**Four-wheel-drive robotic lawn mower**

**Who and why**
- For owners of steep, uneven gardens where ordinary robotic mowers slip or get stuck.
- The buyer is a garden-machinery brand that sells through dealers. The dealers change blades and batteries and overhaul the mowers each winter with common hand tools.
- Volume: 20,000 a year.

**Mowing**
- Covers a lawn of 1,200 m² every two days, working 12 hours a day including charging.
- Cutting height set remotely from 25 to 60 mm.
- Leaves no more than 20 mm uncut along a wall, on one side of the mower.
- Finds its way without a buried wire.

**Ground**
- Climbs 35° and stays put there if power fails.
- Climbs a single 50 mm step; it may stop first to prepare.
- Keeps all four wheels on the ground when one stands on a 50 mm bump.
- Turns round in a strip 1.3 m wide without dragging its wheels sideways.

**Size and mass**
- At most 750 mm long, 560 mm wide and 320 mm high, to fit the brand's dock shelter.
- At most 22 kg, so that one person can lift it.

**Power**
- Uses the brand's 20 V, 6 Ah pack (108 Wh): 76 x 120 x 66 mm, 0.95 kg.
- One hour of mowing per charge. The dock charges at 3 A through two contacts that press down 48 mm apart, 150 mm above the ground.

**Safety and environment**
- Stays outdoors through the season in rain, sun and wet grass, and is hosed down: IP56.
- EN 50636-2-107 for robotic mowers; openings near blades to ISO 13857.
- A stop button on top halts every drive. The blades stand still within 2 seconds of a stop or a lift.

**Open**
- Layout, materials, processes and suppliers.

**Design reasoning**

**What the slope and the step ask**

1. **Size the drive for 22 kg.** On 35° the pull is 22 x 9.81 x sin 35° = 124 N. If three quarters falls on the rear wheels, each 212 mm wheel needs 124 x 0.75 / 2 x 0.106 = 4.9 N m. For the 50 mm step, half the weight stands on the 150 mm front wheels: 108 N x 70.7 mm = 7.6 N m, or 3.8 N m each. I set the rear motors at 5 N m rated and 10 peak, the front ones at 3.5 and 7. The step is a short load, so it may use the peak. The tyres need a friction of tan 35° = 0.70, hence studs.

2. **Small wheels in front, large ones behind.** The steering stands above the front wheels and its covers end at 270 mm. Front wheels of 212 mm would lift them by 62 mm to 332 mm, over the limit.

**Keeping four wheels down**

3. **Two bodies on a twisting shaft.** A rigid frame lifts a wheel on the first bump. A rocking front axle would swing through the space of deck and steering. A shaft along the centre line leaves both free and carries the harness in its 20 mm bore. A 50 mm bump under one front wheel, at 308 mm track, takes asin(50/308) = 9.3°. Rubber stops allow 15°.

4. **The shaft is checked for lifting.** Held by the tail, about 13 kg of front body hangs 240 mm from the rear bush: 31 N m. The 35 mm C45 shaft has a section modulus of 3,730 mm³, so it sees 8 MPa, against a yield of about 300. Two plain bushes about 48 mm apart take up to about 650 N.

**Turning without scars**

5. **Each front wheel steers alone.** Skid steering drags the tyres. Turning about the middle of the rear axle needs atan(442/154) = 71°, in opposite senses left and right, which no simple tie rod gives. The range is 90° each way. Nose down on the slope, a front wheel carries about 177 N x 0.75 / 2 = 66 N. Standing still, it resists with about 0.8 x 66 N x 66/4 mm = 0.9 N m. The gearmotor gives 1.6 N m x 62/22 = 4.5 N m, rated at 4.

6. **The kingpin is a short lever.** Its bearings, 6904 and 6003, are 27.5 mm apart, and the ground is 238 mm below the upper one. A skidding wheel's 53 N puts 53 x 238 / 27.5 = 459 N on the lower bearing. A sideways blow of 300 N puts 2.6 kN there, against about 3.6 kN static capacity. A taller tower would help but needs height.

**Wheels that hold when the power is gone**

7. **Gearless hub motors, alike in all four wheels.** Gearmotors would be lighter, but every blow on a wheel would pass through their teeth. The price is 1.04 kg of stator and magnet ring per wheel. A gearless motor rolls freely when dead, so each hub has a spring-applied tooth brake of 6 N m, above the 4.9 N m of the slope.

8. **Leads run inside.** In front they pass through kingpin, arm and hollow axle. A lug in the steering gear's slot ends the turn at 93°, so nobody can wind a lead up.

**Cutting up to the wall**

9. **Two discs instead of one.** The cut runs from 110 mm left of centre to 261 mm right. One disc for that would be 371 mm across, but only 261 mm lies between front and rear tyres. So a 220 mm main cut works with a 154 mm edge cut. The edge blades end 17 mm inside the housing's outer face. The two cuts overlap by only 2.4 mm, which may leave a thin line in curves; how the route crosses it again is to be worked out.

10. **Both discs hang on one deck.** A cutter fixed to the chassis would cut at another height. A die-cast arm carries the edge motor, and its two seats bring both motor faces to one level. Under the edge disc lies a guard with 6 mm slots, whose mouths are 14 mm from the blades. At 10 mm they would be only 7.5 mm from the heads of the blade screws, and slots of that width ask for 10 mm.

11. **The deck lifts 50 mm and floats 15 mm.** An M8 screw sets the cut from 20 to 70 mm, and the deck can rise from its nut over a hump. Each rod has two ball bushings with centres 40 mm apart. A push F under the far side of the edge cutter, 280 mm out, loads each of the four by F x 280 / 80 = 3.5 F. Plain bushes with friction 0.2 would resist with 2.8 F and jam.

**Knowing and stopping**

12. **Satellite receiver and stereo camera replace the wire.** Two radar modules look down through the floors, and the cutters run only while both see the lawn.

13. **The stop button opens two switches in series.** They drop the motor relay, the wheel brakes close, and the drive boards short the cutter windings.

**Making 20,000 a year**

- *Injection moulded:* tubs in PP-GF30; upper body and rear cover in PC-ABS; the front body's outer covers in ASA; guards and fenders in PP; motor cup and discs in PA6-GF30. Walls are mostly 2 to 3 mm with draft, and most screw bosses lie along the draw.
- *Die cast in A380, then machined at the fits where needed:* hub shells and covers, wheel arms, axle horns, carriers, cutter arm.
- *Forged and turned C45:* kingpins and twist shaft. Axles are turned from bar.
- *Pressed and sintered:* steering gears and pinions, flat parts of constant section.
- *Stamped:* blades in stainless 420, hardened and ground; stop lever, lift plate and contacts.
- *TPE tyres* are moulded over ribbed rims.
- *Bought:* motors, brakes, bearings, seals, bellows, sensors, antenna, camera and pack.

**Order of assembly**

1. Twist carrier and seals into the chassis tub.
2. Hub motors, then wheels, arms and kingpins; kingpins up into the tub, gears and carriers over them.
3. Rear body with shaft, horns, wheels, battery bay and panel.
4. Join the bodies; fit stop lever and lock nut from inside.
5. Boards, lift, rods, bellows, cup and cutting motor from above; shield, arm and main disc from below.
6. Roof with antenna, camera and covers; edge disc, guards and bumper; pack and hatch last.

**Service**

- Each blade hangs on one hexagon-socket screw. The edge blades also need four guard screws removed.
- The pack comes out below after four hatch screws.

**Check against the brief**

- *1,200 m² in two days:* 0.5 m/s x 0.22 m gives 396 m²/h. With half lost to overlap and turns, and 3.6 mowing hours a day, that is about 1,430 m². To be tested.
- *25 to 60 mm cut:* met, 20 to 70 mm by motor, set over Wi-Fi or 4G.
- *Uncut strip 20 mm:* not shown. It is 17 mm with the housing against the wall, which leaves 3 mm for steering, finer than satellite positions. How the mower follows a wall must be worked out before release.
- *No buried wire:* provided for; reception under trees to be tested.
- *35° climb and hold:* met for torque, with brakes of 6 N m and motors of 10 peak against 4.9. The 5 N m rated hardly covers the drag of grass, so motor heat on long climbs is to be worked out; grip to be tested.
- *50 mm step:* met for clearance (55 mm under the heads of the bumper's screws) and peak torque; grip to be tested. The deck must go up first, which takes up to 12.5 s at 4 mm/s.
- *Four wheels on a 50 mm bump:* met for the twist, 9.3° of 15°, but not met yet at cuts below about 31 mm. With the left front wheel on the bump, the centre line beside the edge guard rises by 25 x 206 / 442 = 12 mm, and the guard's outer edge, 265 mm out, sinks by 265 x sin 9.3° - 12 = 31 mm. At a 25 mm cut it stands 11 mm above the lawn and floats 15 mm, so 5 mm are missing and the guard can lift a wheel. Before release the deck must float about 22 mm at low cuts; the model still has 15 mm.
- *Turn in 1.3 m:* met, about 1.1 m.
- *Size:* met, 676 x 501 x 290 mm of 750 x 560 x 320.
- *22 kg:* not shown yet. The planned mass is 18.8 kg; the pieces add up to nearer 20 kg by estimate. The hub motors are the reason. A full sum with the harness is needed before release.
- *Brand's pack and dock:* met, with at least 0.3 mm of room round the pack, and contacts 48 mm apart and 150.8 mm up.
- *One hour:* to be tested. The pack allows 108 W on average, and holding four brakes open takes 16 W of it.
- *IP56:* to be tested. The cutting motor also sits inside the sealed body, so its temperature must be measured. For the sun, PC-ABS and PP still need UV-stabilised grades.
- *EN 50636-2-107 and blade stop in 2 s:* to be tested.
- *ISO 13857:* missed at the main disc. At a 25 mm cut its shield ends 27 mm above the lawn, 14 mm from the blades, where at least 120 mm is asked. Before release it needs a guard below, or the brand must say if the probe of EN 50636-2-107 is enough. The edge cutter is to be tested. The heads of the blade screws reach 2.5 mm below the blades, so the edge guard's 6 mm slots lie 14 - 2.5 = 11.5 mm from them. Slots of that width ask for 10 mm, and 1.5 mm is for tolerances. That leaves 6 mm between the guard and the lawn at the lowest cut.
- *Stop button:* met, it cuts every drive.
- *Common tools:* met for blades, pack and twist shaft, but not for the whole overhaul. The twist shaft's nut is a hexagon, 41 mm across flats, because a slotted one would need a hook spanner. The axle nuts still need a slotted socket. Would the brand supply its dealers with this tool? If not, before release the motors' leads must unplug at the axles, where they keep a common deep socket off the nuts. To be worked out is a sealed plug for motor, Hall sensors and brake, narrow enough for a 21 mm deep socket to pass over it. The model doesn't have it yet.

design.py (build123d, millimetres) builds the pieces and their assembly, and ends with product, the parts list, where each made piece names the folder of its shop programs. Its other words: bodies: what moves as one, the first standing still; joins: how the copies of a body hold; joints: a tree, each at 0 in the pose drawn; holds_by: the pair that keeps a setting, or hand, or load; stops: copies that meet at the end of a range; couples: gears, screws, belts and cables; rolls: how it runs on the floor; springs: their two ends; cables: drawn only; order: each copy with the way it comes from, and how far; show: about six seconds of the product at work; along: threaded on before the wire is fixed; slings: cloth or cord fast to two bodies; bends: pressed aside as the other moves; yearly: how many are made in a year; spec: the ratings, loads, sizes and flows of such a product; drives: what moves each axis; tools: tool points with their payload. Part 1 of 4:

FILE: design.py
"""Four-wheel-drive robotic lawn mower: steered front body with cutting deck, twisting rear body with battery and panel.
+X points to the rear, -Y to the mower's left, and the lawn lies at Z = 0."""
import functools
import math

from build123d import *


# ---- Axes
FRONT_X, KING_Y, FRONT_R, FRONT_W = -212, 154, 75, 66
REAR_X, REAR_Y, REAR_R, REAR_W = 230, 187, 106, 60
TWIST_Z, TWIST = 145, 15                     # height of the central shaft
DECK_X, CUT, CUT_LOW, CUT_HIGH, FLOAT = -25, 45, 20, 70, 15   # place of the deck and its float
EDGE_REACH, EDGE_ANGLE = 191, 75              # of the edge cutter from the main disc, on the same deck
EDGE_OFFSET = (EDGE_REACH * math.cos(math.radians(EDGE_ANGLE)), EDGE_REACH * math.sin(math.radians(EDGE_ANGLE)))
EDGE_AT = (DECK_X + EDGE_OFFSET[0], EDGE_OFFSET[1])
POD_ANGLE = 25

# ---- Mouldings
WALL, THIN, DRAFT = 3, 2.5, 0.6
FLANGE_HEAD, LIMITER_D, LIMITERS = 11, 7.5, (5.6, 6)   # M5 screws in the tubs' walls, and the brass sleeves that take their pull, upper and lower
GATE_FLAT = 0.4                              # on a round casting, where the trim die shears the gate
SCREWS = {2.9: (2.3, 3.3, 6.5), 3.5: (2.8, 4, 7.5), 4.2: (3.3, 4.6, 9)}   # thread-forming size: pilot, clearance hole, boss
GROOVE_W, GROOVE_H, GASKET_W, GASKET_H = 4, 2.1, 3.6, 3   # gaskets of closed-cell sponge, squeezed 30%

# ---- Chassis tub; outlines are the right half from rear to front, as (x, y, corner radius)
RIM_Z, LEDGE_Z, FLOOR_Z, SUMP_Z, TUB_REAR, TUB_FRONT, TUB_Y, NOSE_Y = 230, 190, 108, 62, 112, -249, 138, 50
TUB_TAIL = [(TUB_REAR, 100, 20), (76, TUB_Y, 20)]
TUB_TOP = [*TUB_TAIL, (-108, TUB_Y, 15), (-140, 175, 20), (TUB_FRONT, 200.5, 37)]
TUB_MIDDLE = [*TUB_TAIL, (-102, TUB_Y, 12), (-112, 108, 12), (-170, NOSE_Y, 12), (TUB_FRONT, NOSE_Y, 12)]
TUB_SUMP = [(-150, NOSE_Y, 12), (TUB_FRONT, NOSE_Y, 12)]
SEAL_LINE, RIM_OUT, RIM_H = -0.7, -4.4, 5
LID_EARS, LID_TOWER, EAR_H = [(-88, 148), (-15, 148), (55, 148), (122, 78)], (-234, 63), 5
GUARD_SCREWS, BUMPER_SCREW, NOSE_SCREW = [(-78, 127), (69, 127)], (-232, 30), (30, 120)   # the last is (y, z)
TOWER_Z, VENT_AT, REAR_VENT_AT, RAIN_AT = 218, (-130, 20), (158, 55), (102, -57)
NOSE_SENSOR_AT, TAIL_SENSOR_AT, SENSOR_HOLES, SENSOR_POST = (-200, 32), (297, 28), [(0, -12), (0, 12)], 9   # lift sensors
CHARGE_HOLE_Z, EDGE_HOLE_X, EDGE_HOLE_Z, GROMMET_D = 118, -54, 132, 10

# ---- White cover and upper body; a facet is (x, y, z, heading, slope)
TOP_Z, COVER_GAP = 286, 0.5
COVER_FACETS = [(0, 0, TOP_Z, 0, 0), (-72, 0, TOP_Z, 180, 11), (0, 78, TOP_Z, 90, 13), (-72, 78, TOP_Z, 135, 16),
                (74, 160, 267, 93, 63), (78, 160, 267, 50, 68), (153, 0, 283, 0, 72), (-240, 0, 256, 180, 62)]
SKIRT_FACETS = [(35, 173, 237, 93, 87), (90, 162, 245, 50, 86), (159, 0, 268, 0, 86), (-252, 0, 236, 180, 87), (-215, 120, 236, 125, 80)]
COVER_EDGE = [(-110, 247), (-90, 250), (-63, 235), (33, 235), (72, 250), (150, 276)]          # lower edge, (x, z)
SKIRT_EDGE = [(-250, 192), (-215, 186), (-140, 206), (-122, 204), (-84, 178), (-66, 212), (45, 218), (82, 236), (156, 264)]
SHOULDER_LOW = [(-66, 158, 12), (-126, 199, 12), (-260, 204, 48)]
SHOULDER_HIGH = [(-92, 150, 12), (-126, 183, 12), (-258, 212, 46)]
SHOULDER_Z, SHOULDER_TOP, POCKET_Z = 237, 242, 238
DOME_X, DOME_R, DOME_TOP, DISH_R, DISH_Z, DOME_SCREW_R = 50, 66, 290, 56, 268, 46
COVER_PLAN = [(175, 200, 1), (-136, 200, 1), (-136, 143, 6), (-130, 114, 22), (-152, 97, 22), (-182, 102, 20), (-205, 80, 8), (-207, 53, 5), (-188, 52, 4)]
COVER_SCREWS = [(-150, 45), (-60, 105), (60, 105)]
POD_R, POD_TAIL_R, POD_LENGTH, POD_STEP_Z, POD_TOP, POD_SEAT = 36, 27, 52, 252, 270, 1
POD_SCREWS = [(-19, 21), (-19, -21), (66, 0)]
POD_LEAD = (21, 22.5)                                                       # where a wheel's lead rises into its pod
CAMERA_PLAN, CAMERA_TOP, CAMERA_Z = [(-188, 49, 8), (-257, 49, 8)], 265, 249
CAMERA_SCREWS, VENTS_Y, CAMERA_X = [(-226, 38), (-226, -38)], (-27, -9, 9, 27), -243

# ---- Guards and bumper
GUARD_TOP, GUARD_LOW, GUARD_Y, GUARD_SLOPE, LIP_H, TAB = 147, 62, 207, 84, 12, 3
BRACKET_Y, BRACKET_LOW = 109, 80                                            # inner end and depth of the guards' brackets
RIBS_X, RIB_W, RIB_TOP = (-30, 9, 48), 22, 175
EDGE_Y, EDGE_SLOPE, TURRET_Z, WELL_R = 278, 88.5, 162, 33                   # right side
EDGE_SCREWS, EDGE_EARS_X, EDGE_EAR_Y, EDGE_EAR_Z = [GUARD_SCREWS[0], (90, 108)], (-30, 66), 140.3, 160
BUMPER_PLAN = [(-250, 56, 14), (-292, 104, 14), (-311, 98, 14), (-317, 45, 14)]
BUMPER_TOP, CONTACT_AT = 150, (-283, 24)                                    # contacts

# ---- Rear body
REAR_RIM_Z, REAR_FLOOR_Z, REAR_FRONT, REAR_HALF, PAD = 186, 66, 138, 84, 2
REAR_TUB_TOP = [(343, 52, 10), (311, REAR_HALF, 10), (REAR_FRONT, REAR_HALF, 10)]
REAR_TUB_LOW = [(314, 48, 10), (279, REAR_HALF - 1.2, 10), (REAR_FRONT + 1.2, REAR_HALF - 1.2, 10)]
REAR_COVER_PLAN = [(357, 62, 8), (321, 98, 8), (132, 98, 8)]
REAR_COVER_FACETS = [(351, 0, 226, 0, 2.5), (300, 58, 228, 85, 17), (185, 0, 233, 180, 17)]
PLINTH_PLAN, PLINTH_FACET = [(324, 46, 18), (160, 53, 14)], (175, 0, 250, 0, 3.5)
FENDER_SCREWS, REAR_SCREWS = [(164, 89.5), (190, 89.5)], [(148, 89.5), (290, 89.5), (348, 38)]
STOP_X, STOP_W, STOP_L, STOP_TOP, STOP_SEAT_Z, STOP_TRAVEL, STOP_STEM_Y = 202, 70, 44, 256, 239, 2, 19
SWITCH_H, STOP_SWITCH_H, BRIDGE_Z, BRIDGE_Y, ANVIL_D = 5.1, 7.5, 220, 44, 12   # keys, stop switches, and the bridge that ends the button's travel
FACE_X, FACE_L, FACE_W, DISPLAY_X, KEY_X, KEY_PITCH = 270, 78, 74, 248, 277, 19
PANEL_Z, PANEL_X, PANEL_SIZE, PANEL_SCREWS = 226, 238, (144, 72), [(172, 30), (234, 30), (303, 30)]
LIGHT_Z, LIGHT_W, LIGHT_H, REAR_SLOPE = 206, 78, 12, 83
PORT_AT, PORT_Z = (205, -69), 236
FENDER_PLAN = [(141, 101, 6), (200, 101, 6), (280, 171, 6), (280, 214, 6), (215, 214, 6), (171, 203, 6), (143, 146, 6)]
FENDER_FACETS = [(215, 0, 240, 0, 0), (228, 0, 240, 180, 9), (200, 0, 235.5, 180, 22), (252, 0, 240, 0, 10), (215, 160, 240, 270, 13), (215, 200, 240, 90, 25)]
FENDER_EDGE = [(150, 192), (158, 212), (200, 218)]             # lower edge, (y, z)
FENDER_RIB_LOW, FENDER_RIB_Y = 156, 134
BRUSH_X = 248
BAY_X, PACK, BAY_TOP, HATCH_SCREW, BAY_SCREW = 230, (76, 120, 66), 139, (51, 48), 63   # battery bay

# ---- Hub motor, along Z from the shell's end wall, outward positive
SHELL_R, SHELL_L, SHELL_WALL, ROTOR_R, ROTOR_L, STATOR_R = 54, 52, 3.5, 50, 28, 44
DOG_R, DOG_D, DOG_H, LUG_R, LUG_D, LUG_H, BOLTS = 29, 10, 9, 56, 9, 12, 5
AXLE_SHOULDER, AXLE_END, AXLE_THREAD, AXLE_FLATS, AXLE_BORE, AXLE_PLATE = -66, -84, 14, 11, 7, 8
AXLE_SLOT, WHEEL_LEAD = (-45, -33, 6), 5
HUB_BEARING_Z, HUB_BEARING_W, HUB_SEAL_Z, HUB_SEAL_D, WAVE_H = -54, 7, -60, 28, 0.8
BRAKE_D, BRAKE_SEAT, BRAKE_FACE, BRAKE_RING, BRAKE_SCREW_R, BRAKE_LUG_D = 47.5, -22, -8, 3.8, 19, 5
SEAT_6001, SEAT_6003, SEAT_6804, SEAT_6904 = 27.98, 34.98, 31.98, 36.98   # N7 seats of the outer rings
SLIP = 0.02                                  # comes off each journal, so that no ring is pressed on through its balls
FRONT_HUB, REAR_HUB = 24, 17                 # end wall of the motor from the middle of the tyre
STUD_ROWS, CAP_R, REAR_CAP_R, FRONT_CAP_Z, REAR_CAP_Z, FRONT_CAP_SCREW_R = 32, 44, 42, 46, 36, 40
FRONT_DRUM, REAR_DRUM, FRONT_TYRE_BORE, REAR_TYRE_BORE, TYRE_WALL, KEYS = 66.3, 95.7, 52, 77, 2.2, 8
LINER_SCREW_R, LINER_SEAT = 86.5, 15
HORN_SCREW_R, HORN_FLANGE_R, HORN_L = 33, 30, REAR_Y + REAR_HUB + AXLE_SHOULDER - REAR_HALF - PAD

# ---- Steering
ARM_FACE, ARM_BACK, CROWN_R, CROWN_LOW, CROWN_HIGH, ARM_TOP = FRONT_HUB + AXLE_SHOULDER, -77, 36, 155, 178, 187
ARM_SCREWS, CROWN_GROOVES = [(-12, 118), (12, 118), (0, 50.5)], (-70, 0, 70)
KINGPIN_SEAT, KINGPIN_FLANGE, KINGPIN_SCREW_R, KINGPIN_SCREW_ANGLES = 183, (52, 5), 19, (45, 135, 225, 305)   # the odd angle clocks the leg to gear and encoder
GEAR_Z, GEAR_W, GEAR_TEETH, PINION_TEETH, GEAR_FLATS = 197, 8, 62, 22, 20.5
STEER_OFFSET = (GEAR_TEETH + PINION_TEETH) / 2
STEER_RANGE, STEER_END, GEAR_SLOT = 90, 93, (16.5, 23.5)                    # the controller's range, the end stops, and the radii of the gear's slot
STEER_LUG, STEER_LUG_ARC, STEER_LUG_TOP = (17.5, 22.5), 60, 203             # the tub's lug in that slot: radii, degrees, top
CARRIER_Z, CARRIER_DECK, CARRIER_TOP, LOWER_BEARING_W, UPPER_BEARING_Z, KINGPIN_TOP = 206, 4, 245, 9, 233, 249
CARRIER_FEET, CARRIER_PEGS, STEER_SCREW_R = [(23, 31.5), (72, 14), (72, -14), (23, -31.5)], [(46, 28), (46, -28)], 14

# ---- Twist joint, along X
TWIST_NOSE, TWIST_FLANGE_R, FLANGE_SCREW_R, FLANGE_X, FLANGE_SEAT = 128, 33, 26, 130, 135.6
TWIST_SCREWS = [(-18.5, -32), (-18.5, 32), (18.5, 32), (18.5, -32)]         # their driver passes over the deck's collar
SHAFT_END, SHAFT_BORE, SHAFT_FLAT, LEVER_X, LEVER_T, LEVER_ARM, LEVER_R = 44, 20, 12.5, 52, 4, 44, 8
TWIST_BUSH, TWIST_SEAL, TWIST_PLAY = (35, 39, 14, 47, 2), (42, 52, 4), 0.3  # bush: bore, outside, length, flange and its thickness
TWIST_FACES = (LEVER_X + LEVER_T + TWIST_PLAY + TWIST_BUSH[4], 120)
PAD_TOP = TWIST_Z - LEVER_ARM * math.sin(math.radians(TWIST)) - LEVER_R

# ---- Deck, heights from the blades, but those of rods, collar and lift plate from the lawn
BLADE_L, BLADE_W, BLADE_T, BLADE_HOLE, BLADE_TAIL, BLADE_PLAY = 35, 18, 0.8, 6.5, 10.5, 0.5
MAIN_PIVOT_R, EDGE_PIVOT_R, DISC_SEAT, HUB_SCREW_R, HUB_TOP = 85, 52, 11, 13, 27
MOTOR_Z, MOTOR_R, MOTOR_SCREW_R, SHIELD_R, CUP_TOP, CUP_R = 30, 29, 24, 124, 159, 35.5
SHIELD_TOP, SHIELD_WALL, SKIRT_Z, BEAM_LOW, BEAM_TOP, EDGE_GUARD_R, GUARD_FLOOR, GUARD_BAR, GUARD_SLOT = 16, 2, 2, 16.5, 22, 87, -10, (3, 4), 6
ROD_Y, ROD_D, BALL_BUSH, ROD_LOW, ROD_HIGH, COLLAR_R, COLLAR_TOP = 61, 8, (15, 24), 111, 279, 44, 121
ROD_SOCKET, GUIDE_LOW, GUIDE_HIGH, SKIDS, SKID_LOW = 17, 111, 175, 16, -8
BUSH_DRILL, BUSH_SEAT = 14.75, 14.97         # reamed, so that the nylon grips each ball bushing by 0.03
LIFT_X, LIFT_PLATE_Z, LIFT_POST_Y, LIFT_PITCH, NUT_H, NUT_BASE, FLOAT_POST_Y = DECK_X - 66, 149, 22, 1.25, 21, 4, 18

# ---- Bought motors, lengths of their cases
STEER_MOTOR_L, CUTTER_L, EDGE_MOTOR_L, LIFT_MOTOR_L = 56, 60, 42, 36

# ---- Boards
BOARD_T, BOARD_HOLE = 1.6, 3.2
MAIN_BOARD, MAIN_BOARD_AT, MAIN_BOARD_HOLES = (84, 156), (-181, 0, 201), [(-37, 73), (18, 73), (-37, -73), (18, -73)]
DRIVE_BOARD, DRIVE_BOARD_AT, DRIVE_BOARD_HOLES = (116, 54), (-14, 97, 118), [(-53, 22), (53, 22), (-53, -22), (53, -22)]
REAR_BOARD_Z, COMPUTER_AT, COMPUTER_HOLES = 147, (-198, 0, 73), [(-30, 14), (30, 14), (-30, -14), (30, -14)]


# ---- Shapes that many pieces use
def tan(degrees):
    return math.tan(math.radians(degrees))


def polar(radius, count, first=0):
    """Points evenly spaced on a circle."""
    return [(radius * math.cos(a), radius * math.sin(a)) for a in (math.radians(first + 360 * k / count) for k in range(count))]


def both(half):
    """The points of the right half, followed by their mirror images on the left."""
    return [*half, *((p[0], -p[1], *p[2:]) for p in reversed(half))]


def oblong(x, y, length, width, radius):
    return [(x + sx * length / 2, y + sy * width / 2, radius) for sx, sy in ((1, -1), (1, 1), (-1, 1), (-1, -1))]


def outline(corners, z=0, inset=0):
    """The wire through counter-clockwise corners (x, y, radius) at height z, moved inward by inset."""
    points, arcs = [Vector(x, y, z) for x, y, _ in corners], []
    for k, point in enumerate(points):
        a, b = (point - points[k - 1]).normalized(), (points[(k + 1) % len(points)] - point).normalized()
        turn = math.atan2(a.cross(b).Z, a.dot(b))
        inward = Vector(-a.Y - b.Y, a.X + b.X).normalized()
        corner = point + inward * (inset / math.cos(turn / 2))
        radius = max(corners[k][2] - inset * math.copysign(1, turn), 0.4)
        run, bulge = radius * abs(math.tan(turn / 2)), radius * (1 / math.cos(turn / 2) - 1)
        arcs.append((corner - a * run, corner + inward * math.copysign(bulge, turn), corner + b * run))
    return Wire([edge for k, arc in enumerate(arcs) for edge in (Edge.make_three_point_arc(*arc), Edge.make_line(arc[2], arcs[(k + 1) % len(arcs)][0]))])


def egg(front_r, tail_r, length, z=0, inset=0, start=0):
    """The wire round two circles on the X axis."""
    a, b = Vector(start, 0, z), Vector(start + length, 0, z)
    sine = (front_r - tail_r) / length
    up, down, x = Vector(sine, math.sqrt(1 - sine ** 2)), Vector(sine, -math.sqrt(1 - sine ** 2)), Vector(1, 0)
    r, t = front_r - inset, tail_r - inset
    return Wire([Edge.make_three_point_arc(a + up * r, a - x * r, a + down * r), Edge.make_line(a + down * r, b + down * t),
                 Edge.make_three_point_arc(b + down * t, b + x * t, b + up * t), Edge.make_line(b + up * t, a + up * r)])


def lofted(*wires):
    return Solid.make_loft(list(wires), ruled=True)


def tier(corners, *levels):
    """A solid through one outline at several (z, inset)."""
    return lofted(*(outline(corners, z, inset) for z, inset in levels))


def drafted(corners, z0, z1, inset=0, draft=1):
    """A prism that narrows from z0 to z1."""
    return tier(corners, (z0, inset), (z1, inset + abs(z1 - z0) * tan(draft)))


def band(corners, z0, z1, middle, width, draft=1):
    """A wall or groove along an outline, which narrows from z0 to its width at z1."""
    half = width / 2 + abs(z1 - z0) * tan(draft)
    return tier(corners, (z0, middle - half), (z1, middle - width / 2)) - tier(corners, (z0, middle + half), (z1, middle + width / 2))


def pin(x, y, z0, z1, d, draft=0):
    """A round post or hole from z0 to z1. It measures d at z1, and widens toward z0."""
    plane, height = Plane((x, y, z0), z_dir=(0, 0, math.copysign(1, z1 - z0))), abs(z1 - z0)
    return Solid.make_cone(d / 2 + height * tan(draft), d / 2, height, plane) if draft else Solid.make_cylinder(d / 2, height, plane)


def boss(x, y, root, tip, size):
    return pin(x, y, root, tip, SCREWS[size][2], DRAFT)


def countersunk(x, y, face, end, d, hole):
    """The hole for an ISO 10642 screw whose head lies flush at face."""
    way, head = math.copysign(1, end - face), 1.12 * d
    return turned((0, face), (head, face), (hole / 2, face + way * (head - hole / 2)), (hole / 2, end), (0, end)).moved(Pos(x, y))


def pilot(x, y, mouth, end, size):
    """The cored hole for a thread-forming screw; it narrows from its mouth."""
    return pin(x, y, mouth, end, SCREWS[size][0] + 0.12 - 2 * abs(end - mouth) * tan(DRAFT), DRAFT)


def clearance(x, y, z0, z1, size):
    return pin(x, y, z0, z1, SCREWS[size][1])


def rib(a, b, root, tip, width=1.6):
    """An upright rib from a to b."""
    run = Vector(*b) - Vector(*a)
    blade = drafted(oblong(run.length / 2, 0, run.length, width, 0.5), tip, root, draft=-DRAFT)
    return blade.moved(Location((*a, 0), (0, 0, math.degrees(math.atan2(run.Y, run.X)))))


def block(x0, x1, y0, y1, z0, z1):
    return Solid.make_box(x1 - x0, y1 - y0, z1 - z0, Plane((x0, y0, z0)))


def turned(*profile):
    """A solid of revolution about Z from (radius, z) points."""
    return Solid.revolve(Face(Wire.make_polygon([(r, 0, z) for r, z in profile])), 360, Axis.Z)


def facet(x, y, z, heading, slope):
    """The plane through a point that falls by slope toward heading."""
    h, s = math.radians(heading), math.radians(slope)
    return Plane((x, y, z), x_dir=(math.cos(s) * math.cos(h), math.cos(s) * math.sin(h), -math.sin(s)), z_dir=(math.sin(s) * math.cos(h), math.sin(s) * math.sin(h), math.cos(s)))


def mirrored(facets):
    return [*facets, *((x, -y, z, -heading, slope) for x, y, z, heading, slope in facets if heading % 180)]


def height_under(facets, x, y):
    return min(z - ((x - px) * math.cos(math.radians(h)) + (abs(y) - py) * math.sin(math.radians(h))) * tan(s) for px, py, z, h, s in facets)


def walls(corners, z, slope):
    """The facets that rise from a counter-clockwise outline."""
    return [(a[0], a[1], z, math.degrees(math.atan2(a[0] - b[0], b[1] - a[1])), slope) for a, b in zip(corners, corners[1:] + corners[:1])]


def faceted(facets, low, radius, inset=0):
    """The body under the facets and above low, with rounded creases, moved inward by inset."""
    body = block(-600, 600, -600, 600, low - radius, 600)
    for f in facets:
        body = body.split(facet(*f).offset(-radius), Keep.BOTTOM)
    return body.offset_3d([], radius - inset).split(Plane.XY.offset(low), Keep.TOP)


def below(edge, along="x"):
    """All that lies under a line of (x, z) or (y, z) points."""
    line = [(-700, edge[0][1]), *edge, (700, edge[-1][1]), (700, -100), (-700, -100)]
    if along == "x":
        return Solid.extrude(Face(Wire.make_polygon([(u, -700, z) for u, z in line])), (0, 1400, 0))
    return Solid.extrude(Face(Wire.make_polygon([(-700, u, z) for u, z in line])), (1400, 0, 0))


def flatted(d, across, z0, z1, draft=0):
    """A round with two flats, which face along X. It has its sizes at z1, and widens toward z0."""
    return (pin(0, 0, z0, z1, d, draft) & drafted(oblong(0, 0, across, 2 * d, 1), z1, z0, draft=-draft)).solid()


def on(place, points):
    """Where points of a sub-assembly fall in the plan."""
    return [tuple((place * Location((x, y, 0))).position)[:2] for x, y in points]


SIDES = (-1, 1)                              # left, right
PODS = [Location((FRONT_X, s * KING_Y, 0), (0, 0, -s * POD_ANGLE)) for s in SIDES]
ARMS = [Location((FRONT_X, s * KING_Y, 0), (0, 0, 90 - 90 * s)) for s in SIDES]
ALONG_X = Location((0, 0, TWIST_Z), (0, 90, 0))                             # a piece's Z on the central shaft
FLIP = Location((0, 0, 0), (180, 0, 0))
DRIVE_PLACES = [Location((DRIVE_BOARD_AT[0], s * DRIVE_BOARD_AT[1], DRIVE_BOARD_AT[2]), (0, 0, 90 - 90 * s)) for s in SIDES] + [Location((BAY_X, 0, REAR_BOARD_Z), (0, 0, 90))]
LIFT_SENSORS = [Location((*NOSE_SENSOR_AT, SUMP_Z + WALL), (0, 0, 90)), Pos(*TAIL_SENSOR_AT, REAR_FLOOR_Z + WALL)]


def sideways(side, x, y, z):
    """The place whose Z points out of that side of the mower and whose X lies along the mower."""
    return Location((x, side * y, z), (-side * 90, 0, 0))


# ---- Main body
NOSE_SCREWS = [Location((0, s * NOSE_SCREW[0], NOSE_SCREW[1]), (0, 90, 0)) for s in SIDES]   # Z along the mower
NOSE_FACE = BUMPER_PLAN[0][0] - 0.6          # where the bumper's back wall bears
EDGE_EARS, EDGE_HOLE = [sideways(1, x, EDGE_EAR_Y, EDGE_EAR_Z) for x in EDGE_EARS_X], sideways(1, EDGE_HOLE_X, TUB_Y, EDGE_HOLE_Z)
TAB_SCREWS = EDGE_SCREWS + [(x, -y) for x, y in GUARD_SCREWS]


def tub_inset(z):
    return (RIM_Z - z) * tan(DRAFT)


@functools.cache
def tub_body(inset=0):
    """Three tiers: the wings under the shoulders, the floor over the deck, and the nose."""
    def storey(half, top, low):
        low += inset
        return tier(both(half), (top, inset + tub_inset(top)), (low + 2, inset + tub_inset(low + 2)), (low, inset + tub_inset(low) + 2 - inset / 3))
    return storey(TUB_TOP, RIM_Z, LEDGE_Z).fuse(storey(TUB_MIDDLE, LEDGE_Z + inset + 4, FLOOR_Z), storey(TUB_SUMP, FLOOR_Z + inset + 4, SUMP_Z)).clean()


def steering_lug(root):
    """The end stop on a kingpin's collar: an arc of wall whose ends spread under the gear"""
    inner, outer = STEER_LUG
    wedge = [(0, 0, 1), *((*polar(2 * outer, 1, 90 + s * STEER_LUG_ARC / 2)[0], 1) for s in SIDES)]
    wall = pin(0, 0, root, STEER_LUG_TOP, 2 * outer, DRAFT) - pin(0, 0, STEER_LUG_TOP, root, 2 * inner, DRAFT)
    return (wall & tier(wedge, (root, -1), (GEAR_Z - 1, -0.9), (GEAR_Z, 0), (STEER_LUG_TOP, 0.1))).solid()


def make_chassis_tub():
    top, floor, ledge, sump = both(TUB_TOP), FLOOR_Z + WALL, LEDGE_Z + WALL, SUMP_Z + WALL
    ears, towers, kingpins = both(LID_EARS), both([LID_TOWER]), both([(FRONT_X, KING_Y)])
    feet, pegs = ([p for pod in PODS for p in on(pod, points)] for points in (CARRIER_FEET, CARRIER_PEGS))
    rods, lift_posts, pads = both([(DECK_X, ROD_Y)]), both([(LIFT_X, LIFT_POST_Y)]), both([(LEVER_X + LEVER_T / 2, LEVER_ARM * math.cos(math.radians(TWIST)))])
    board_posts = ([(*p, ledge, MAIN_BOARD_AT[2]) for p in on(Location(MAIN_BOARD_AT), MAIN_BOARD_HOLES)]
                   + [(*p, floor, DRIVE_BOARD_AT[2]) for place in DRIVE_PLACES[:2] for p in on(place, DRIVE_BOARD_HOLES)]
                   + [(*p, sump, COMPUTER_AT[2]) for p in on(Location(COMPUTER_AT), COMPUTER_HOLES)] + [(*p, sump, sump + SENSOR_POST) for p in on(LIFT_SENSORS[0], SENSOR_HOLES)])
    (outer, outer_tail, inner_tail, inner), (outer_peg, inner_peg) = on(PODS[1], CARRIER_FEET), on(PODS[1], CARRIER_PEGS)
    braces = [(outer, outer_peg), (outer_peg, outer_tail), (inner, inner_peg), (inner_peg, inner_tail), (inner_tail, outer_tail),   # tie the steering carrier's feet to the walls
              (outer, (-172, 181)), (inner, (TUB_FRONT + 1.5, 108)), (outer_tail, (-121, 150)), (inner_tail, (-132, 90))]
    blind = [(*p, FLOOR_Z) for p in TAB_SCREWS] + [(*p, SUMP_Z) for p in both([BUMPER_SCREW])]
    with BuildPart() as tub:
        add(tub_body())
        add(drafted(top, RIM_Z, RIM_Z - RIM_H, RIM_OUT))
        add([drafted(oblong(x - 2 * (y * y < 100 ** 2), y - math.copysign(2, y) * (y * y > 100 ** 2), 14, 14, 5), RIM_Z, RIM_Z - EAR_H + 1) for x, y in ears])
        add(pin(0, 0, TUB_REAR - 2, TUB_REAR + PAD, 2 * math.hypot(*TWIST_SCREWS[0]) + 14, 3).moved(ALONG_X) - below([(0, FLOOR_Z + 3)]))   # seat of the twist carrier
        add([pin(0, 0, TUB_FRONT + 3, NOSE_FACE, SCREWS[4.2][2], 1).moved(place) for place in NOSE_SCREWS] + [pin(0, 0, -5, 0, SCREWS[4.2][2], 1).moved(place) for place in EDGE_EARS])
        add(tub_body(WALL), mode=Mode.SUBTRACT)
        add(band(top, RIM_Z, RIM_Z - GROOVE_H, SEAL_LINE, GROOVE_W), mode=Mode.SUBTRACT)
        # posts, collars and ribs inside
        add([pin(x, y, ledge - 1, TOWER_Z, 14, 1) for x, y in towers] + [pin(x, y, ledge - 1, LEDGE_Z + 6, 41, 1) for x, y in kingpins]
            + [boss(x, y, ledge - 1, CARRIER_Z, 4.2) for x, y in feet] + [boss(x, y, floor - 1, LIFT_PLATE_Z, 4.2) for x, y in lift_posts]
            + [boss(x, y, root - 1, tip, 2.9) for x, y, root, tip in board_posts] + [boss(x, y, z + 2, z + 17, 4.2) for x, y, z in blind]
            + [pin(x, y, floor - 1, ROD_LOW + ROD_SOCKET, ROD_D + 5.5, DRAFT) for x, y in rods] + [pin(x, y, floor - 1, PAD_TOP - 4, 11, 1) for x, y in pads]
            + [pin(DECK_X, 0, floor - 1, COLLAR_TOP, 2 * COLLAR_R, 1)] + [part for x, y in pegs for part in (pin(x, y, ledge - 1, CARRIER_Z, 5.5, DRAFT), pin(x, y, CARRIER_Z, CARRIER_Z + 3, 3.7, 2))])
        add([steering_lug(ledge - 1).moved(arm) for arm in ARMS])
        add([rib((TUB_REAR - 2.5, y), (66, y), floor - 1, 185, 2).split(facet(TUB_REAR - 6, 0, 185, 180, 60), Keep.BOTTOM) for y in (-58, -40, 40, 58)]
            + [rib((x, s * (TUB_Y - 3)), (x, s * (TUB_Y - 10)), floor - 1, 215) for x, s in ((-15, -1), (-15, 1), (GUARD_SCREWS[0][0], -1), (GUARD_SCREWS[0][0], 1), (GUARD_SCREWS[1][0], -1))]
            + [rib((x, s * (TUB_Y - 2.5)), (x, s * (BRACKET_Y - 12)), floor - 1, floor + 22, 2) for x, s in ((GUARD_SCREWS[0][0], -1), (GUARD_SCREWS[0][0], 1), (GUARD_SCREWS[1][0], -1))]
            + [drafted(oblong(x, TUB_Y - 6.6, 8.6, 9, 2), floor - 1, EDGE_EAR_Z + 4.5, draft=DRAFT) for x in EDGE_EARS_X]
            + [rib((a[0], s * a[1]), (b[0], s * b[1]), ledge - 1, CARRIER_Z - 2, 2) for a, b in braces for s in SIDES]
            + [rib((inner[0], s * inner[1]), (-205, s * (NOSE_Y - 1)), ledge - 1, MAIN_BOARD_AT[2] - 3, 2) for s in SIDES]
            + [rib((x - 24, y), (x + 24, y), floor - 1, PAD_TOP - 5, 2) for x, y in pads]
            + [drafted(oblong(TUB_FRONT + 8.5, s * NOSE_SCREW[0], 11, 8.6, 2), sump - 1, NOSE_SCREW[1] + 4.5, draft=DRAFT) for s in SIDES]
            + [rib((-98, s * 54), (100, s * 54), floor - 1, floor + 5) for s in SIDES])
        add([pin(x, y, LEDGE_Z, TOWER_Z - WALL, 8.8, 1) for x, y in towers] + [clearance(x, y, TOWER_Z - WALL, RIM_Z, 4.2) for x, y in ears + towers]
            + [pin(x, y, LEDGE_Z, LEDGE_Z + 5, 35) for x, y in kingpins] + [pin(x, y, LEDGE_Z, LEDGE_Z + 7, 28) for x, y in kingpins]
            + [pilot(x, y, CARRIER_Z, ledge, 4.2) for x, y in feet] + [hole for x, y in lift_posts for hole in (pilot(x, y, LIFT_PLATE_Z, LIFT_PLATE_Z - 16, 4.2), pin(x, y, FLOOR_Z, LIFT_PLATE_Z - 18.5, 4.6, DRAFT))]
            + [pilot(x, y, tip, tip - 8.5, 2.9) for x, y, root, tip in board_posts] + [pilot(x, y, z, z + 14.5, 4.2) for x, y, z in blind]
            + [pin(x, y, ROD_LOW + ROD_SOCKET, ROD_LOW, ROD_D + 0.1, 0.5) for x, y in rods] + [pin(x, y, PAD_TOP - 4, floor, 4.9, DRAFT) for x, y in pads]
            + [pin(DECK_X, 0, FLOOR_Z, COLLAR_TOP, 2 * (COLLAR_R - WALL), 1), pin(*VENT_AT, FLOOR_Z, floor, 6)] + [pin(x, TUB_Y - 6.4, FLOOR_Z, EDGE_EAR_Z - 5, 3.6, 0.5) for x in EDGE_EARS_X]
            + [pin(TUB_FRONT + 7.5, s * NOSE_SCREW[0], SUMP_Z, NOSE_SCREW[1] - 5, 3.6, 0.5) for s in SIDES], mode=Mode.SUBTRACT)
        add(tub_wall_holes(), mode=Mode.SUBTRACT)
    return tub.part


def tub_wall_holes():
    """Central shaft with its screws and seal, charging lead, the bumper's upper screws, the edge housing's upper screws, edge cutter lead"""
    face = TUB_REAR + PAD
    twist = [pin(0, 0, face + 1, face - 8, 52), turned((28, face + 1), (28, face - 1.5), (30.8, face - 1.5), (30.8, face + 1)),
             *(pin(x, y, face + 1, face - 8, LIMITER_D) for x, y in TWIST_SCREWS)]
    return [*(hole.moved(ALONG_X) for hole in twist), pin(0, 0, TUB_FRONT - 1, TUB_FRONT + 6, GROMMET_D).moved(Location((0, 0, CHARGE_HOLE_Z), (0, 90, 0))),
            *(pilot(0, 0, NOSE_FACE, NOSE_FACE + 11, 4.2).moved(place) for place in NOSE_SCREWS), *(pilot(0, 0, 0, -11, 4.2).moved(place) for place in EDGE_EARS), pin(0, 0, 1, -6, GROMMET_D).moved(EDGE_HOLE)]


def gasket(corners, middle):
    with BuildPart() as ring:
        extrude(Face(outline(corners, 0, middle - GASKET_W / 2), [outline(corners, 0, middle + GASKET_W / 2)]), GASKET_H, dir=(0, 0, 1))
    return ring.part


def make_tub_gasket():
    return gasket(both(TUB_TOP), SEAL_LINE)


@functools.cache
def cover_body(inset=0):
    return faceted(mirrored(COVER_FACETS + SKIRT_FACETS), 170, 12, inset)


def pod_pocket(grow):
    return lofted(egg(POD_R, POD_TAIL_R, POD_LENGTH, POCKET_Z - grow, -2 - grow), egg(POD_R, POD_TAIL_R, POD_LENGTH, 290, -4 - grow))


@functools.cache
def upper_body(inset=0):
    """The roof under the white cover and the two shoulders, with pockets for pods, camera and antenna."""
    under = THIN + COVER_GAP
    shoulders = lofted(outline(both(SHOULDER_LOW), 170, inset), outline(both(SHOULDER_HIGH), SHOULDER_Z - inset / 2, inset),
                       outline(both(SHOULDER_HIGH), SHOULDER_TOP - inset, 3.5 + inset / 2))
    pockets = [pod_pocket(inset).moved(pod) for pod in PODS]
    pockets.append(tier(both([(CAMERA_PLAN[0][0] + 2, 51, 10), (-214, 51, 6), (-222, 104, 10), (-300, 104, 10)]), (POCKET_Z - inset, -inset), (290, -inset - 2)))
    pockets.append(pin(DOME_X, 0, 290, DISH_Z - inset, 2 * (DISH_R + inset), 3))
    pockets.append(tier(oblong(173, 0, 42, 78, 4), (255, -inset), (290, -inset - 9)))      # finger recess in the tail
    return cover_body(under + inset).fuse(shoulders).cut(*pockets).clean()


def cover_screws():
    """Each screw of the white cover with the height of its seat, which hangs in a dimple of the roof."""
    return [(x, y, round(height_under(COVER_FACETS, x, y)) - 14) for x, y in both(COVER_SCREWS)]


def make_upper_body():
    lid_screws, rods = [(*p, RIM_Z) for p in both(LID_EARS)] + [(*p, TOWER_Z) for p in both([LID_TOWER])], both([(DECK_X, ROD_Y)])
    inside, seat, socket = upper_body(WALL / 2), POCKET_Z - WALL, ROD_HIGH - ROD_SOCKET
    with BuildPart() as lid:
        add(upper_body())
        add(upper_body(WALL), mode=Mode.SUBTRACT)
        add(below(SKIRT_EDGE), mode=Mode.SUBTRACT)
        # sealing wall, bosses, rod sockets, dimples and the upper stop of the lift
        under = band(both(TUB_TOP), 285, RIM_Z, SEAL_LINE, 2.2, 0.5).fuse(
            *(boss(x, y, 285, z, 4.2) for x, y, z in lid_screws), *(pin(x, y, 285, socket, ROD_D + 5.5, 1) for x, y in rods),
            *(pin(x, y, 285, z - WALL, 15, 2) for x, y, z in cover_screws()), pin(LIFT_X, FLOAT_POST_Y, 285, LIFT_STOP_Z, 9, 1))
        add(under & inside)
        add([pilot(x, y, z, z + 14, 4.2) for x, y, z in lid_screws]
            + [pin(x, y, 290, RIM_Z + 16.5, 3.6, 0.5) for x, y in both(LID_EARS)] + [pin(LIFT_X, FLOAT_POST_Y, 290, LIFT_STOP_Z + THIN, 4.4, 1)]
            + [turned((0, socket), (ROD_D / 2 + 1.7, socket), (ROD_D / 2 + 0.2, socket + 3), (ROD_D / 2 + 0.05, ROD_HIGH + 0.6), (0, ROD_HIGH + 0.6)).moved(Location((x, y, 0))) for x, y in rods]
            + [pin(x, y, 290, z, 9.5, 2) for x, y, z in cover_screws()] + [clearance(x, y, z - 4, z + 1, 3.5) for x, y, z in cover_screws()], mode=Mode.SUBTRACT)
        add([lofted(egg(23, 20, STEER_OFFSET, seat - 1), egg(23, 20, STEER_OFFSET, POCKET_Z + 1)).moved(pod) for pod in PODS]
            + [pin(POD_LEAD[0], -s * (POD_LEAD[1] - 2), seat - 1, POCKET_Z + 1, 15).moved(pod) for s, pod in zip(SIDES, PODS)]
            + [clearance(x, y, seat - 1, POCKET_Z + 1, 3.5) for x, y in [*(p for pod in PODS for p in on(pod, POD_SCREWS)), *CAMERA_SCREWS]]
            + [clearance(x, y, seat - 1, POCKET_Z + 1, 2.9) for x, y in CAMERA_HOLES] + [pin(-205, 0, seat - 1, POCKET_Z + 1, GROMMET_D)]
            + [clearance(DOME_X + x, y, DISH_Z - 4, DISH_Z + 1, 3.5) for x, y in polar(DOME_SCREW_R, 3)]
            + [clearance(DOME_X + x, y, DISH_Z - 4, DISH_Z + 1, 2.9) for x, y in ANTENNA_HOLES] + [pin(DOME_X - 20, 0, DISH_Z - 4, DISH_Z + 1, GROMMET_D)]
            + [pin(RAIN_AT[0], RAIN_AT[1] + s * 3.5, ROOF_Z - 4, ROOF_Z, 3) for s in SIDES], mode=Mode.SUBTRACT)
    return lid.part


def make_white_cover():
    notch = pin(DOME_X, 0, 200, 300, 2 * DOME_R + 3).fuse(block(DOME_X, 200, -DOME_R - 1.5, DOME_R + 1.5, 200, 300))
    with BuildPart() as cover:
        add(cover_body())
        add(cover_body(THIN), mode=Mode.SUBTRACT)
        add([below(COVER_EDGE), notch], mode=Mode.SUBTRACT)
        add(tier(both(COVER_PLAN), (200, 0), (300, 0)), mode=Mode.INTERSECT)
        add([boss(x, y, 290, z, 3.5) & cover_body(THIN / 2) for x, y, z in cover_screws()])
        add([pilot(x, y, z, z + 11, 3.5) for x, y, z in cover_screws()], mode=Mode.SUBTRACT)
    return cover.part


ROOF_Z = TOP_Z - THIN - COVER_GAP


def make_antenna_dome():
    with BuildPart() as dome:
        with BuildSketch(Plane.XZ):
            with BuildLine():
                Polyline((0, DOME_TOP - THIN), (DOME_R - 9.5, DOME_TOP - THIN - 1), (DOME_R - 9, ROOF_Z), (DOME_R - 6.4, ROOF_Z), (DOME_R - 6.2, ROOF_Z + 1.5),
                         (DOME_R - 3.4, ROOF_Z + 1.5), (DOME_R - 3.2, ROOF_Z), (DOME_R, ROOF_Z), (DOME_R - 0.1, DOME_TOP - 3), (DOME_R - 2, DOME_TOP - 1.4))
                TangentArc((0, DOME_TOP), (DOME_R - 2, DOME_TOP - 1.4), tangent=(1, 0))
                Line((0, DOME_TOP), (0, DOME_TOP - THIN))
            make_face()
        revolve()
        add([boss(x, y, DOME_TOP - THIN, DISH_Z, 3.5) for x, y in polar(DOME_SCREW_R, 3)])
        add([pilot(x, y, DISH_Z, DOME_TOP - 3.5, 3.5) for x, y in polar(DOME_SCREW_R, 3)], mode=Mode.SUBTRACT)
    return dome.part


def pod_body(inset=0):
    base, step, top = POCKET_Z + POD_SEAT, POD_STEP_Z - inset, POD_TOP - inset
    drum = lofted(*(egg(POD_R, POD_TAIL_R, POD_LENGTH, z, inset + i) for z, i in ((base, 0), (step - 2, 0.3), (step, 2.4 - inset / 3))))
    head = lofted(*(egg(POD_R - 5, POD_TAIL_R - 2.5, POD_LENGTH - 14, z, inset + i, 14) for z, i in ((step - 1, 0.3), (top - 2.5, 1.2), (top, 3.4 - inset / 3))))
    return drum.fuse(head).clean()


def make_pod_cap():
    with BuildPart() as cap:
        add(pod_body())
        add(pod_body(THIN), mode=Mode.SUBTRACT)
        roofs = [POD_STEP_Z if x < 0 else POD_TOP for x, y in POD_SCREWS]
        add([boss(x, y, z - 1, POCKET_Z, 3.5) for (x, y), z in zip(POD_SCREWS, roofs)])
        add([pilot(x, y, POCKET_Z, z - 2.5, 3.5) for (x, y), z in zip(POD_SCREWS, roofs)], mode=Mode.SUBTRACT)
    return cap.part


def make_pod_gasket():
    """1.5 mm foam, squeezed to 1 under the cap's rim"""
    with BuildPart() as ring:
        extrude(Face(egg(POD_R, POD_TAIL_R, POD_LENGTH, 0, -0.5), [egg(POD_R, POD_TAIL_R, POD_LENGTH, 0, 3.2)]), 1.5, dir=(0, 0, 1))
    return ring.part


@functools.cache
def camera_body(inset=0):
    return faceted(walls(both(CAMERA_PLAN), POCKET_Z, 88) + [(-214, 0, CAMERA_TOP, 180, 4), (-214, 0, CAMERA_TOP, 0, 16)], POCKET_Z, 5, inset)


def camera_window():
    """The seat of the glass and the opening behind it."""
    face = Location((CAMERA_PLAN[1][0], 0, CAMERA_Z), (0, -90, 0))
    return [tier(oblong(0, 0, 17, 82, 4), (2, 0), (-1.5, 0)).moved(face), tier(oblong(0, 0, 13, 76, 3), (2, 0), (-4, 0)).moved(face)]


def make_camera_head():
    with BuildPart() as head:
        add(camera_body())
        add(camera_body(THIN), mode=Mode.SUBTRACT)
        add([boss(x, y, CAMERA_TOP - 2, POCKET_Z, 3.5) for x, y in CAMERA_SCREWS])
        add([pilot(x, y, POCKET_Z, CAMERA_TOP - 4, 3.5) for x, y in CAMERA_SCREWS], mode=Mode.SUBTRACT)
        add([drafted(oblong(-202, y, 15, 6, 1.5), CAMERA_TOP + 1, 256, draft=0) for y in VENTS_Y], mode=Mode.SUBTRACT)
        add(camera_window(), mode=Mode.SUBTRACT)
    return head.part


# ---- Guards and bumper: shells that are open below, with tabs under the tub
GUARD_IN = TUB_Y - tub_inset(FLOOR_Z) + 0.3


def guard_plan(reach):
    return [(-99, GUARD_IN, 0), (118, GUARD_IN, 0), (118, reach - 22, 0), (100, reach, 0), (-72, reach, 0), (-99, reach - 27, 0)]


@functools.cache
def guard_body(reach, slope, inset=0):
    """The guard as it lies on the right side."""
    plan = guard_plan(reach)
    sides = walls(plan, GUARD_LOW + LIP_H, slope)
    sides[0] = (0, GUARD_IN, FLOOR_Z - TAB, 270, 89)
    tops = [(0, 0, GUARD_TOP + 2, 0, 0), (0, reach - 39, GUARD_TOP + 2, 90, 35), (88, 0, GUARD_TOP + 2, 0, 28)]
    return faceted(sides + tops, GUARD_LOW, 9, inset)


GUARD_EDGE = [(GUARD_IN + 12, FLOOR_Z - TAB), (GUARD_IN + 30, GUARD_LOW)]   # lower edge, (y, z)


def guard_lip():
    plan = [(x, y, 10) for x, y, _ in guard_plan(GUARD_Y)]
    return (tier(plan, (GUARD_LOW, -3), (GUARD_LOW + LIP_H - 2, -2.2), (GUARD_LOW + LIP_H, 0.8)) & block(-200, 200, GUARD_IN + 32, 400, 0, 200)).solid()


def guard_tab(x, inner):
    return drafted(oblong(x, (inner + GUARD_IN) / 2 - 0.5, 22, GUARD_IN - inner + 3, 1.5), FLOOR_Z - TAB, FLOOR_Z)


def guard_brackets(reach, slope, screws):
    """A tab under the tub for each screw, between two ribs that run on across the shell"""
    room = guard_body(reach, slope, THIN / 2).fuse(block(-200, 200, 0, GUARD_IN + THIN, BRACKET_LOW, FLOOR_Z - 1))
    slopes = below([(BRACKET_Y, FLOOR_Z - TAB), (BRACKET_Y + 16, BRACKET_LOW), (GUARD_IN + 6, BRACKET_LOW), (GUARD_IN + 42, GUARD_TOP + 3)], "y")
    ribs = [(rib((x + s * 7, BRACKET_Y), (x + s * 7, GUARD_IN + 44), GUARD_TOP + 2, BRACKET_LOW, 1.6) & room) - slopes for x, _ in screws for s in SIDES]
    return ribs + [guard_tab(x, BRACKET_Y) for x, _ in screws]


def guard_ribs(inset=0):
    crest = facet(0, GUARD_IN + 5, RIB_TOP, 90, 40).offset(-inset)
    foot = GUARD_IN + (GUARD_TOP - FLOOR_Z) * tan(1) + 0.6
    return [drafted(oblong(x, foot + 18, RIB_W, 36, 3.5), GUARD_TOP - 8, RIB_TOP + 10, inset, 2).split(crest, Keep.BOTTOM) for x in RIBS_X]


def make_left_guard():
    with BuildPart() as guard:
        add([guard_body(GUARD_Y, GUARD_SLOPE), guard_lip(), *guard_ribs()])
        add([guard_body(GUARD_Y, GUARD_SLOPE, THIN), *guard_ribs(THIN), below(GUARD_EDGE, "y")], mode=Mode.SUBTRACT)
        add(guard_brackets(GUARD_Y, GUARD_SLOPE, GUARD_SCREWS))
        add([clearance(x, y, FLOOR_Z - TAB, FLOOR_Z, 4.2) for x, y in GUARD_SCREWS], mode=Mode.SUBTRACT)
        mirror(about=Plane.XZ, mode=Mode.REPLACE)
    return guard.part


def edge_ear_holes():
    return [clearance(0, 0, -1, TAB + 0.2, 4.2).moved(place) for place in EDGE_EARS]


def edge_notch():
    """Lets the housing pass over the edge motor and its lead"""
    return drafted(oblong(-3, GUARD_IN + 2, 122, 12, 1), FLOOR_Z - TAB - 1, EDGE_HOLE_Z + 7.5, draft=2)


def make_edge_housing():
    """The right guard, in which the edge cutter rises and falls; its motor rises into the turret"""
    top, rear_x, rear_y = GUARD_TOP + 2, *EDGE_SCREWS[1]
    ears = [tier(oblong(x, EDGE_EAR_Y + TAB / 2, 18, TAB, 1), (top - 7, -0.14), (EDGE_EAR_Z + 8, 0.13)) for x in EDGE_EARS_X]
    gussets = [rib((x + s * 7, EDGE_EAR_Y + 1), (x + s * 7, EDGE_EAR_Y + 22), top - 5, EDGE_EAR_Z + 7).split(facet(0, EDGE_EAR_Y + TAB, EDGE_EAR_Z + 6, 90, 45), Keep.BOTTOM) for x in EDGE_EARS_X for s in SIDES]
    with BuildPart() as housing:
        add([guard_body(EDGE_Y, EDGE_SLOPE), pin(*EDGE_AT, top - 1, TURRET_Z, 2 * WELL_R + 5, 1), *ears, *gussets])
        add([guard_body(EDGE_Y, EDGE_SLOPE, THIN), below(GUARD_EDGE, "y"), edge_notch(), pin(*EDGE_AT, TURRET_Z, top - 4, 2 * WELL_R - 0.6, 1)], mode=Mode.SUBTRACT)
        add([*guard_brackets(EDGE_Y, EDGE_SLOPE, EDGE_SCREWS[:1]), guard_tab(rear_x, rear_y - 6)])
        add([clearance(x, y, FLOOR_Z - TAB, FLOOR_Z, 4.2) for x, y in EDGE_SCREWS] + edge_ear_holes(), mode=Mode.SUBTRACT)
    return housing.part


def make_round_cap():
    """Soft plug of the turret, held by its bead; its bar is the grip"""
    with BuildPart() as cap:
        add(turned((0, 3), (WELL_R + 6, 3), (WELL_R + 7, 2), (WELL_R + 7.1, 0), (WELL_R - 0.1, 0), (WELL_R - 0.2, -3), (WELL_R + 0.2, -5),
                   (WELL_R - 0.9, -10), (WELL_R - 2.3, -10), (WELL_R - 2.6, 0), (0, 0)))
        add(tier(oblong(0, 0, 58, 14, 5), (2, 0), (13, 1), (14, 2)))
        add(tier(oblong(0, 0, 58, 14, 5), (0, THIN - 0.2), (11.5, THIN + 1)), mode=Mode.SUBTRACT)
    return cap.part


BUMPER_LOW = SUMP_Z - TAB
BUMPER_EDGE = [(-305, 66), (-262, BUMPER_LOW)]


@functools.cache
def bumper_body(inset=0):
    sides = walls(both(BUMPER_PLAN), BUMPER_LOW, 88)
    sides[-1] = (*sides[-1][:4], 90 - DRAFT)
    return faceted(sides + mirrored([(0, 0, BUMPER_TOP, 0, 0), (-298, 0, BUMPER_TOP, 180, 55), (0, 80, BUMPER_TOP, 90, 40)]), BUMPER_LOW, 12, inset)


def bumper_back_holes():
    """Charging leads and the two upper screws"""
    return [pin(0, 0, NOSE_FACE + 2, NOSE_FACE - 8, GROMMET_D + 8).moved(Location((0, 0, CHARGE_HOLE_Z), (0, 90, 0))),
            *(clearance(0, 0, NOSE_FACE + 2, NOSE_FACE - 5, 4.2).moved(place) for place in NOSE_SCREWS)]


def bumper_driver_holes():
    """By which the upper screws are reached from the front"""
    return [pin(0, 0, -308, -400, 10).moved(place) for place in NOSE_SCREWS]

def make_bumper():
    contacts, screws = both([CONTACT_AT]), both([BUMPER_SCREW])
    with BuildPart() as bumper:
        add([bumper_body()] + [drafted(oblong(x - 7, y, 30, 20, 5), BUMPER_LOW, SUMP_Z) for x, y in screws])
        add([bumper_body(WALL), below(BUMPER_EDGE)], mode=Mode.SUBTRACT)
        add([boss(x, y, BUMPER_TOP - 2, BUMPER_TOP - 12, 2.9) for x, y in contacts])
        add([pilot(x, y, BUMPER_TOP, BUMPER_TOP - 10, 2.9) for x, y in contacts] + [clearance(x, y, BUMPER_LOW, SUMP_Z, 4.2) for x, y in screws]
            + [block(x + 9, x + 11.4, y - 6.5, y + 6.5, BUMPER_TOP - 4, BUMPER_TOP + 1) for x, y in contacts] + bumper_back_holes() + bumper_driver_holes(), mode=Mode.SUBTRACT)
    return bumper.part


# ---- Rear body
@functools.cache
def rear_tub_body(inset=0):
    knee = REAR_FLOOR_Z + 6
    return lofted(outline(both(REAR_TUB_TOP), REAR_RIM_Z, inset), outline(both(REAR_TUB_LOW), knee + inset / 2, inset), outline(both(REAR_TUB_LOW), REAR_FLOOR_Z + inset, 5 + inset / 2))


def rear_wall_holes():
    """Central shaft and the two axle horns, each with its screws and seal"""
    out = FLANGE_SEAT - 1
    front = [turned((0, out), (14.7, out), (13.15, FLANGE_SEAT + 0.6), (13.05, REAR_FRONT + 6), (0, REAR_FRONT + 6)), *(pin(x, y, out, REAR_FRONT + 6, LIMITER_D) for x, y in polar(FLANGE_SCREW_R, 4, 45)),
             turned((16, out), (16, FLANGE_SEAT + 1.5), (18.8, FLANGE_SEAT + 1.5), (18.8, out))]
    side = [pin(0, 0, 1, -8, 44), *(pin(x, y, 1, -8, LIMITER_D) for x, y in polar(HORN_SCREW_R, 4, 45)), turned((24, 1), (24, -1.5), (26.8, -1.5), (26.8, 1))]
    return [h.moved(ALONG_X) for h in front] + [h.moved(sideways(s, REAR_X, REAR_HALF + PAD, REAR_R)) for s in SIDES for h in side]


def make_rear_tub():
    floor, plan = REAR_FLOOR_Z + WALL, both(REAR_COVER_PLAN)
    hatch, sensor = on(Pos(BAY_X, 0), HATCH_SCREWS), on(LIFT_SENSORS[1], SENSOR_HOLES)
    with BuildPart() as tub:
        add([rear_tub_body(), drafted(plan, REAR_RIM_Z, REAR_RIM_Z - RIM_H + 0.6, -1.8)])
        add([tier(oblong(0, 0, 54, 54, 8), (REAR_FRONT + 2.5, -8), (FLANGE_SEAT, -7.5)).moved(ALONG_X)]
            + [tier(oblong(0, 0, 62, 62, 8), (-4.5, -0.5), (0, 0)).moved(sideways(s, REAR_X, REAR_HALF + PAD, REAR_R)) for s in SIDES])
        add([rear_tub_body(WALL), band(plan, REAR_RIM_Z, REAR_RIM_Z - GROOVE_H, WALL / 2, GROOVE_W)], mode=Mode.SUBTRACT)
        # blind bosses of hatch, fenders and lift sensor, and ribs behind the flanges
        add([boss(x, y, floor - 1, REAR_FLOOR_Z + 16, 4.2) for x, y in hatch] + [boss(x, y, REAR_RIM_Z - 1, REAR_RIM_Z + 12, 4.2) for x, y in both(FENDER_SCREWS)]
            + [boss(x, y, floor - 1, floor + SENSOR_POST, 2.9) for x, y in sensor]
            + [rib((REAR_FRONT + 2.5, y), (REAR_FRONT + 16, y), floor - 1, 180, 1.6) & rear_tub_body(1.5) for y in (-33, 33)]
            + [rib((REAR_X + x, s * (REAR_HALF - 2.5)), (REAR_X + x, s * (REAR_HALF - 13)), floor - 1, 175) & rear_tub_body(1.5) for x in (-35, 35) for s in SIDES])
        add([pilot(x, y, REAR_FLOOR_Z, REAR_FLOOR_Z + 14, 4.2) for x, y in hatch] + [drafted(oblong(BAY_X, 0, PACK[0] + 2, PACK[1] + 2, 6), REAR_FLOOR_Z, floor, draft=0)]
            + [clearance(BAY_X + s * BAY_SCREW, 0, REAR_FLOOR_Z, floor, 4.2) for s in SIDES] + [pin(*REAR_VENT_AT, REAR_FLOOR_Z, floor, 6)]
            + [clearance(x, y, REAR_RIM_Z - RIM_H, REAR_RIM_Z, 4.2) for x, y in both(REAR_SCREWS)] + [pilot(x, y, floor + SENSOR_POST, floor + 0.5, 2.9) for x, y in sensor]
            + [pilot(x, y, FENDER_TAB_Z + TAB, FENDER_TAB_Z + 17, 4.2) for x, y in both(FENDER_SCREWS)] + rear_wall_holes(), mode=Mode.SUBTRACT)
    return tub.part


def make_rear_gasket():
    return gasket(both(REAR_COVER_PLAN), WALL / 2)


@functools.cache
def rear_cover_body(inset=0):
    sides = [(x, y, z, heading, REAR_SLOPE if abs(heading) < 60 else 87) for x, y, z, heading, _ in walls(both(REAR_COVER_PLAN), REAR_RIM_Z, 0)]
    hood = faceted(sides + mirrored(REAR_COVER_FACETS), REAR_RIM_Z, 8, inset)
    plinth = tier(both(PLINTH_PLAN), (220, inset - 2), (255, inset + 7)).split(facet(*PLINTH_FACET).offset(-inset), Keep.BOTTOM)
    port = tier(oblong(*PORT_AT, 52, 34, 8), (212, inset - 2), (PORT_Z - inset, inset + 2 - inset / 6))
    return hood.fuse(plinth, port).clean()


FACE_PLACE = Location(facet(FACE_X, 0, PLINTH_FACET[2] - (FACE_X - PLINTH_FACET[0]) * tan(PLINTH_FACET[4]), 0, PLINTH_FACET[4]))
LIGHT_PLACE = Location(facet(REAR_COVER_PLAN[0][0] - (LIGHT_Z - REAR_RIM_Z) / tan(REAR_SLOPE), 0, LIGHT_Z, 0, REAR_SLOPE))
KEYS_Y, KEY_BOOT_D = (-KEY_PITCH, 0, KEY_PITCH), 15


def light_window():
    return [tier(oblong(0, 0, LIGHT_H + 0.4, LIGHT_W + 0.4, 2), (1, -0.4), (-1, 0)).moved(LIGHT_PLACE),
            tier(oblong(0, 0, 7, LIGHT_W - 6, 1), (1, 0), (-5, 0)).moved(Location(LIGHT_PLACE.position, (0, 90, 0)))]


def make_rear_cover():
    screws, posts, bridge, board = both(REAR_SCREWS), both(PANEL_SCREWS), both([(STOP_X, BRIDGE_Y)]), PANEL_Z + BOARD_T
    button = oblong(STOP_X, 0, STOP_L, STOP_W, 12)
    with BuildPart() as cover:
        add(rear_cover_body())
        add(rear_cover_body(WALL), mode=Mode.SUBTRACT)
        under = drafted(button, STOP_SEAT_Z, 255, -2.6, -1).fuse(*(boss(x, y, 250, REAR_RIM_Z, 4.2) for x, y in screws), *(boss(x, y, 255, board, 2.9) for x, y in posts),
                                                                 *(rib((x, y), (x, y * 1.09), 250, REAR_RIM_Z, 2) for x, y in both(REAR_SCREWS[:2])), *(boss(x, y, 255, BRIDGE_Z, 4.2) for x, y in bridge),
                                                                 *(pin(KEY_X, y, 255, board + 8, KEY_BOOT_D + 2.4, 1) for y in KEYS_Y))
        add(under & rear_cover_body(WALL / 2))
        add([pilot(x, y, REAR_RIM_Z, min(height_under(REAR_COVER_FACETS, x, y) - 4.3, REAR_RIM_Z + 33), 4.2) for x, y in screws] + [pilot(x, y, board, PANEL_Z + 13, 2.9) for x, y in posts]
            + [pilot(x, y, BRIDGE_Z, BRIDGE_Z + 22, 4.2) for x, y in bridge]
            + [drafted(button, STOP_SEAT_Z, 255, -0.3, -DRAFT), tier(oblong(0, 0, FACE_L + 0.4, FACE_W + 0.4, 8), (1, -0.3), (-1, 0)).moved(FACE_PLACE),
               drafted(oblong(DISPLAY_X, 0, 20, 50, 2), 238, 250, draft=0), drafted(oblong(*PORT_AT, 30, 14, 4), PORT_Z - 4, PORT_Z + 1, draft=0)]
            + [hole for y in KEYS_Y for hole in (pin(KEY_X, y, board + 8, board + 12.4, KEY_BOOT_D - 0.5, 1), pin(KEY_X, y, board + 8, 250, 10.6))] + light_window(), mode=Mode.SUBTRACT)
    return cover.part


@functools.cache
def fender_body(inset=0):
    sides = walls(FENDER_PLAN, 200, 86)
    sides[0] = (0, FENDER_PLAN[0][1], 178, 270, 89)
    return faceted(sides + FENDER_FACETS, 170, 6, inset)


BRUSH_SCREWS, BRUSH_Z = [(BRUSH_X - 10, REAR_Y + s * 14) for s in SIDES], 228
FENDER_TAB_X, FENDER_TAB_Z = (FENDER_SCREWS[0][0] + FENDER_SCREWS[1][0]) / 2, REAR_RIM_Z - RIM_H + 0.6 - TAB
FENDER_LINE = [(128, FENDER_TAB_Z), *FENDER_EDGE]
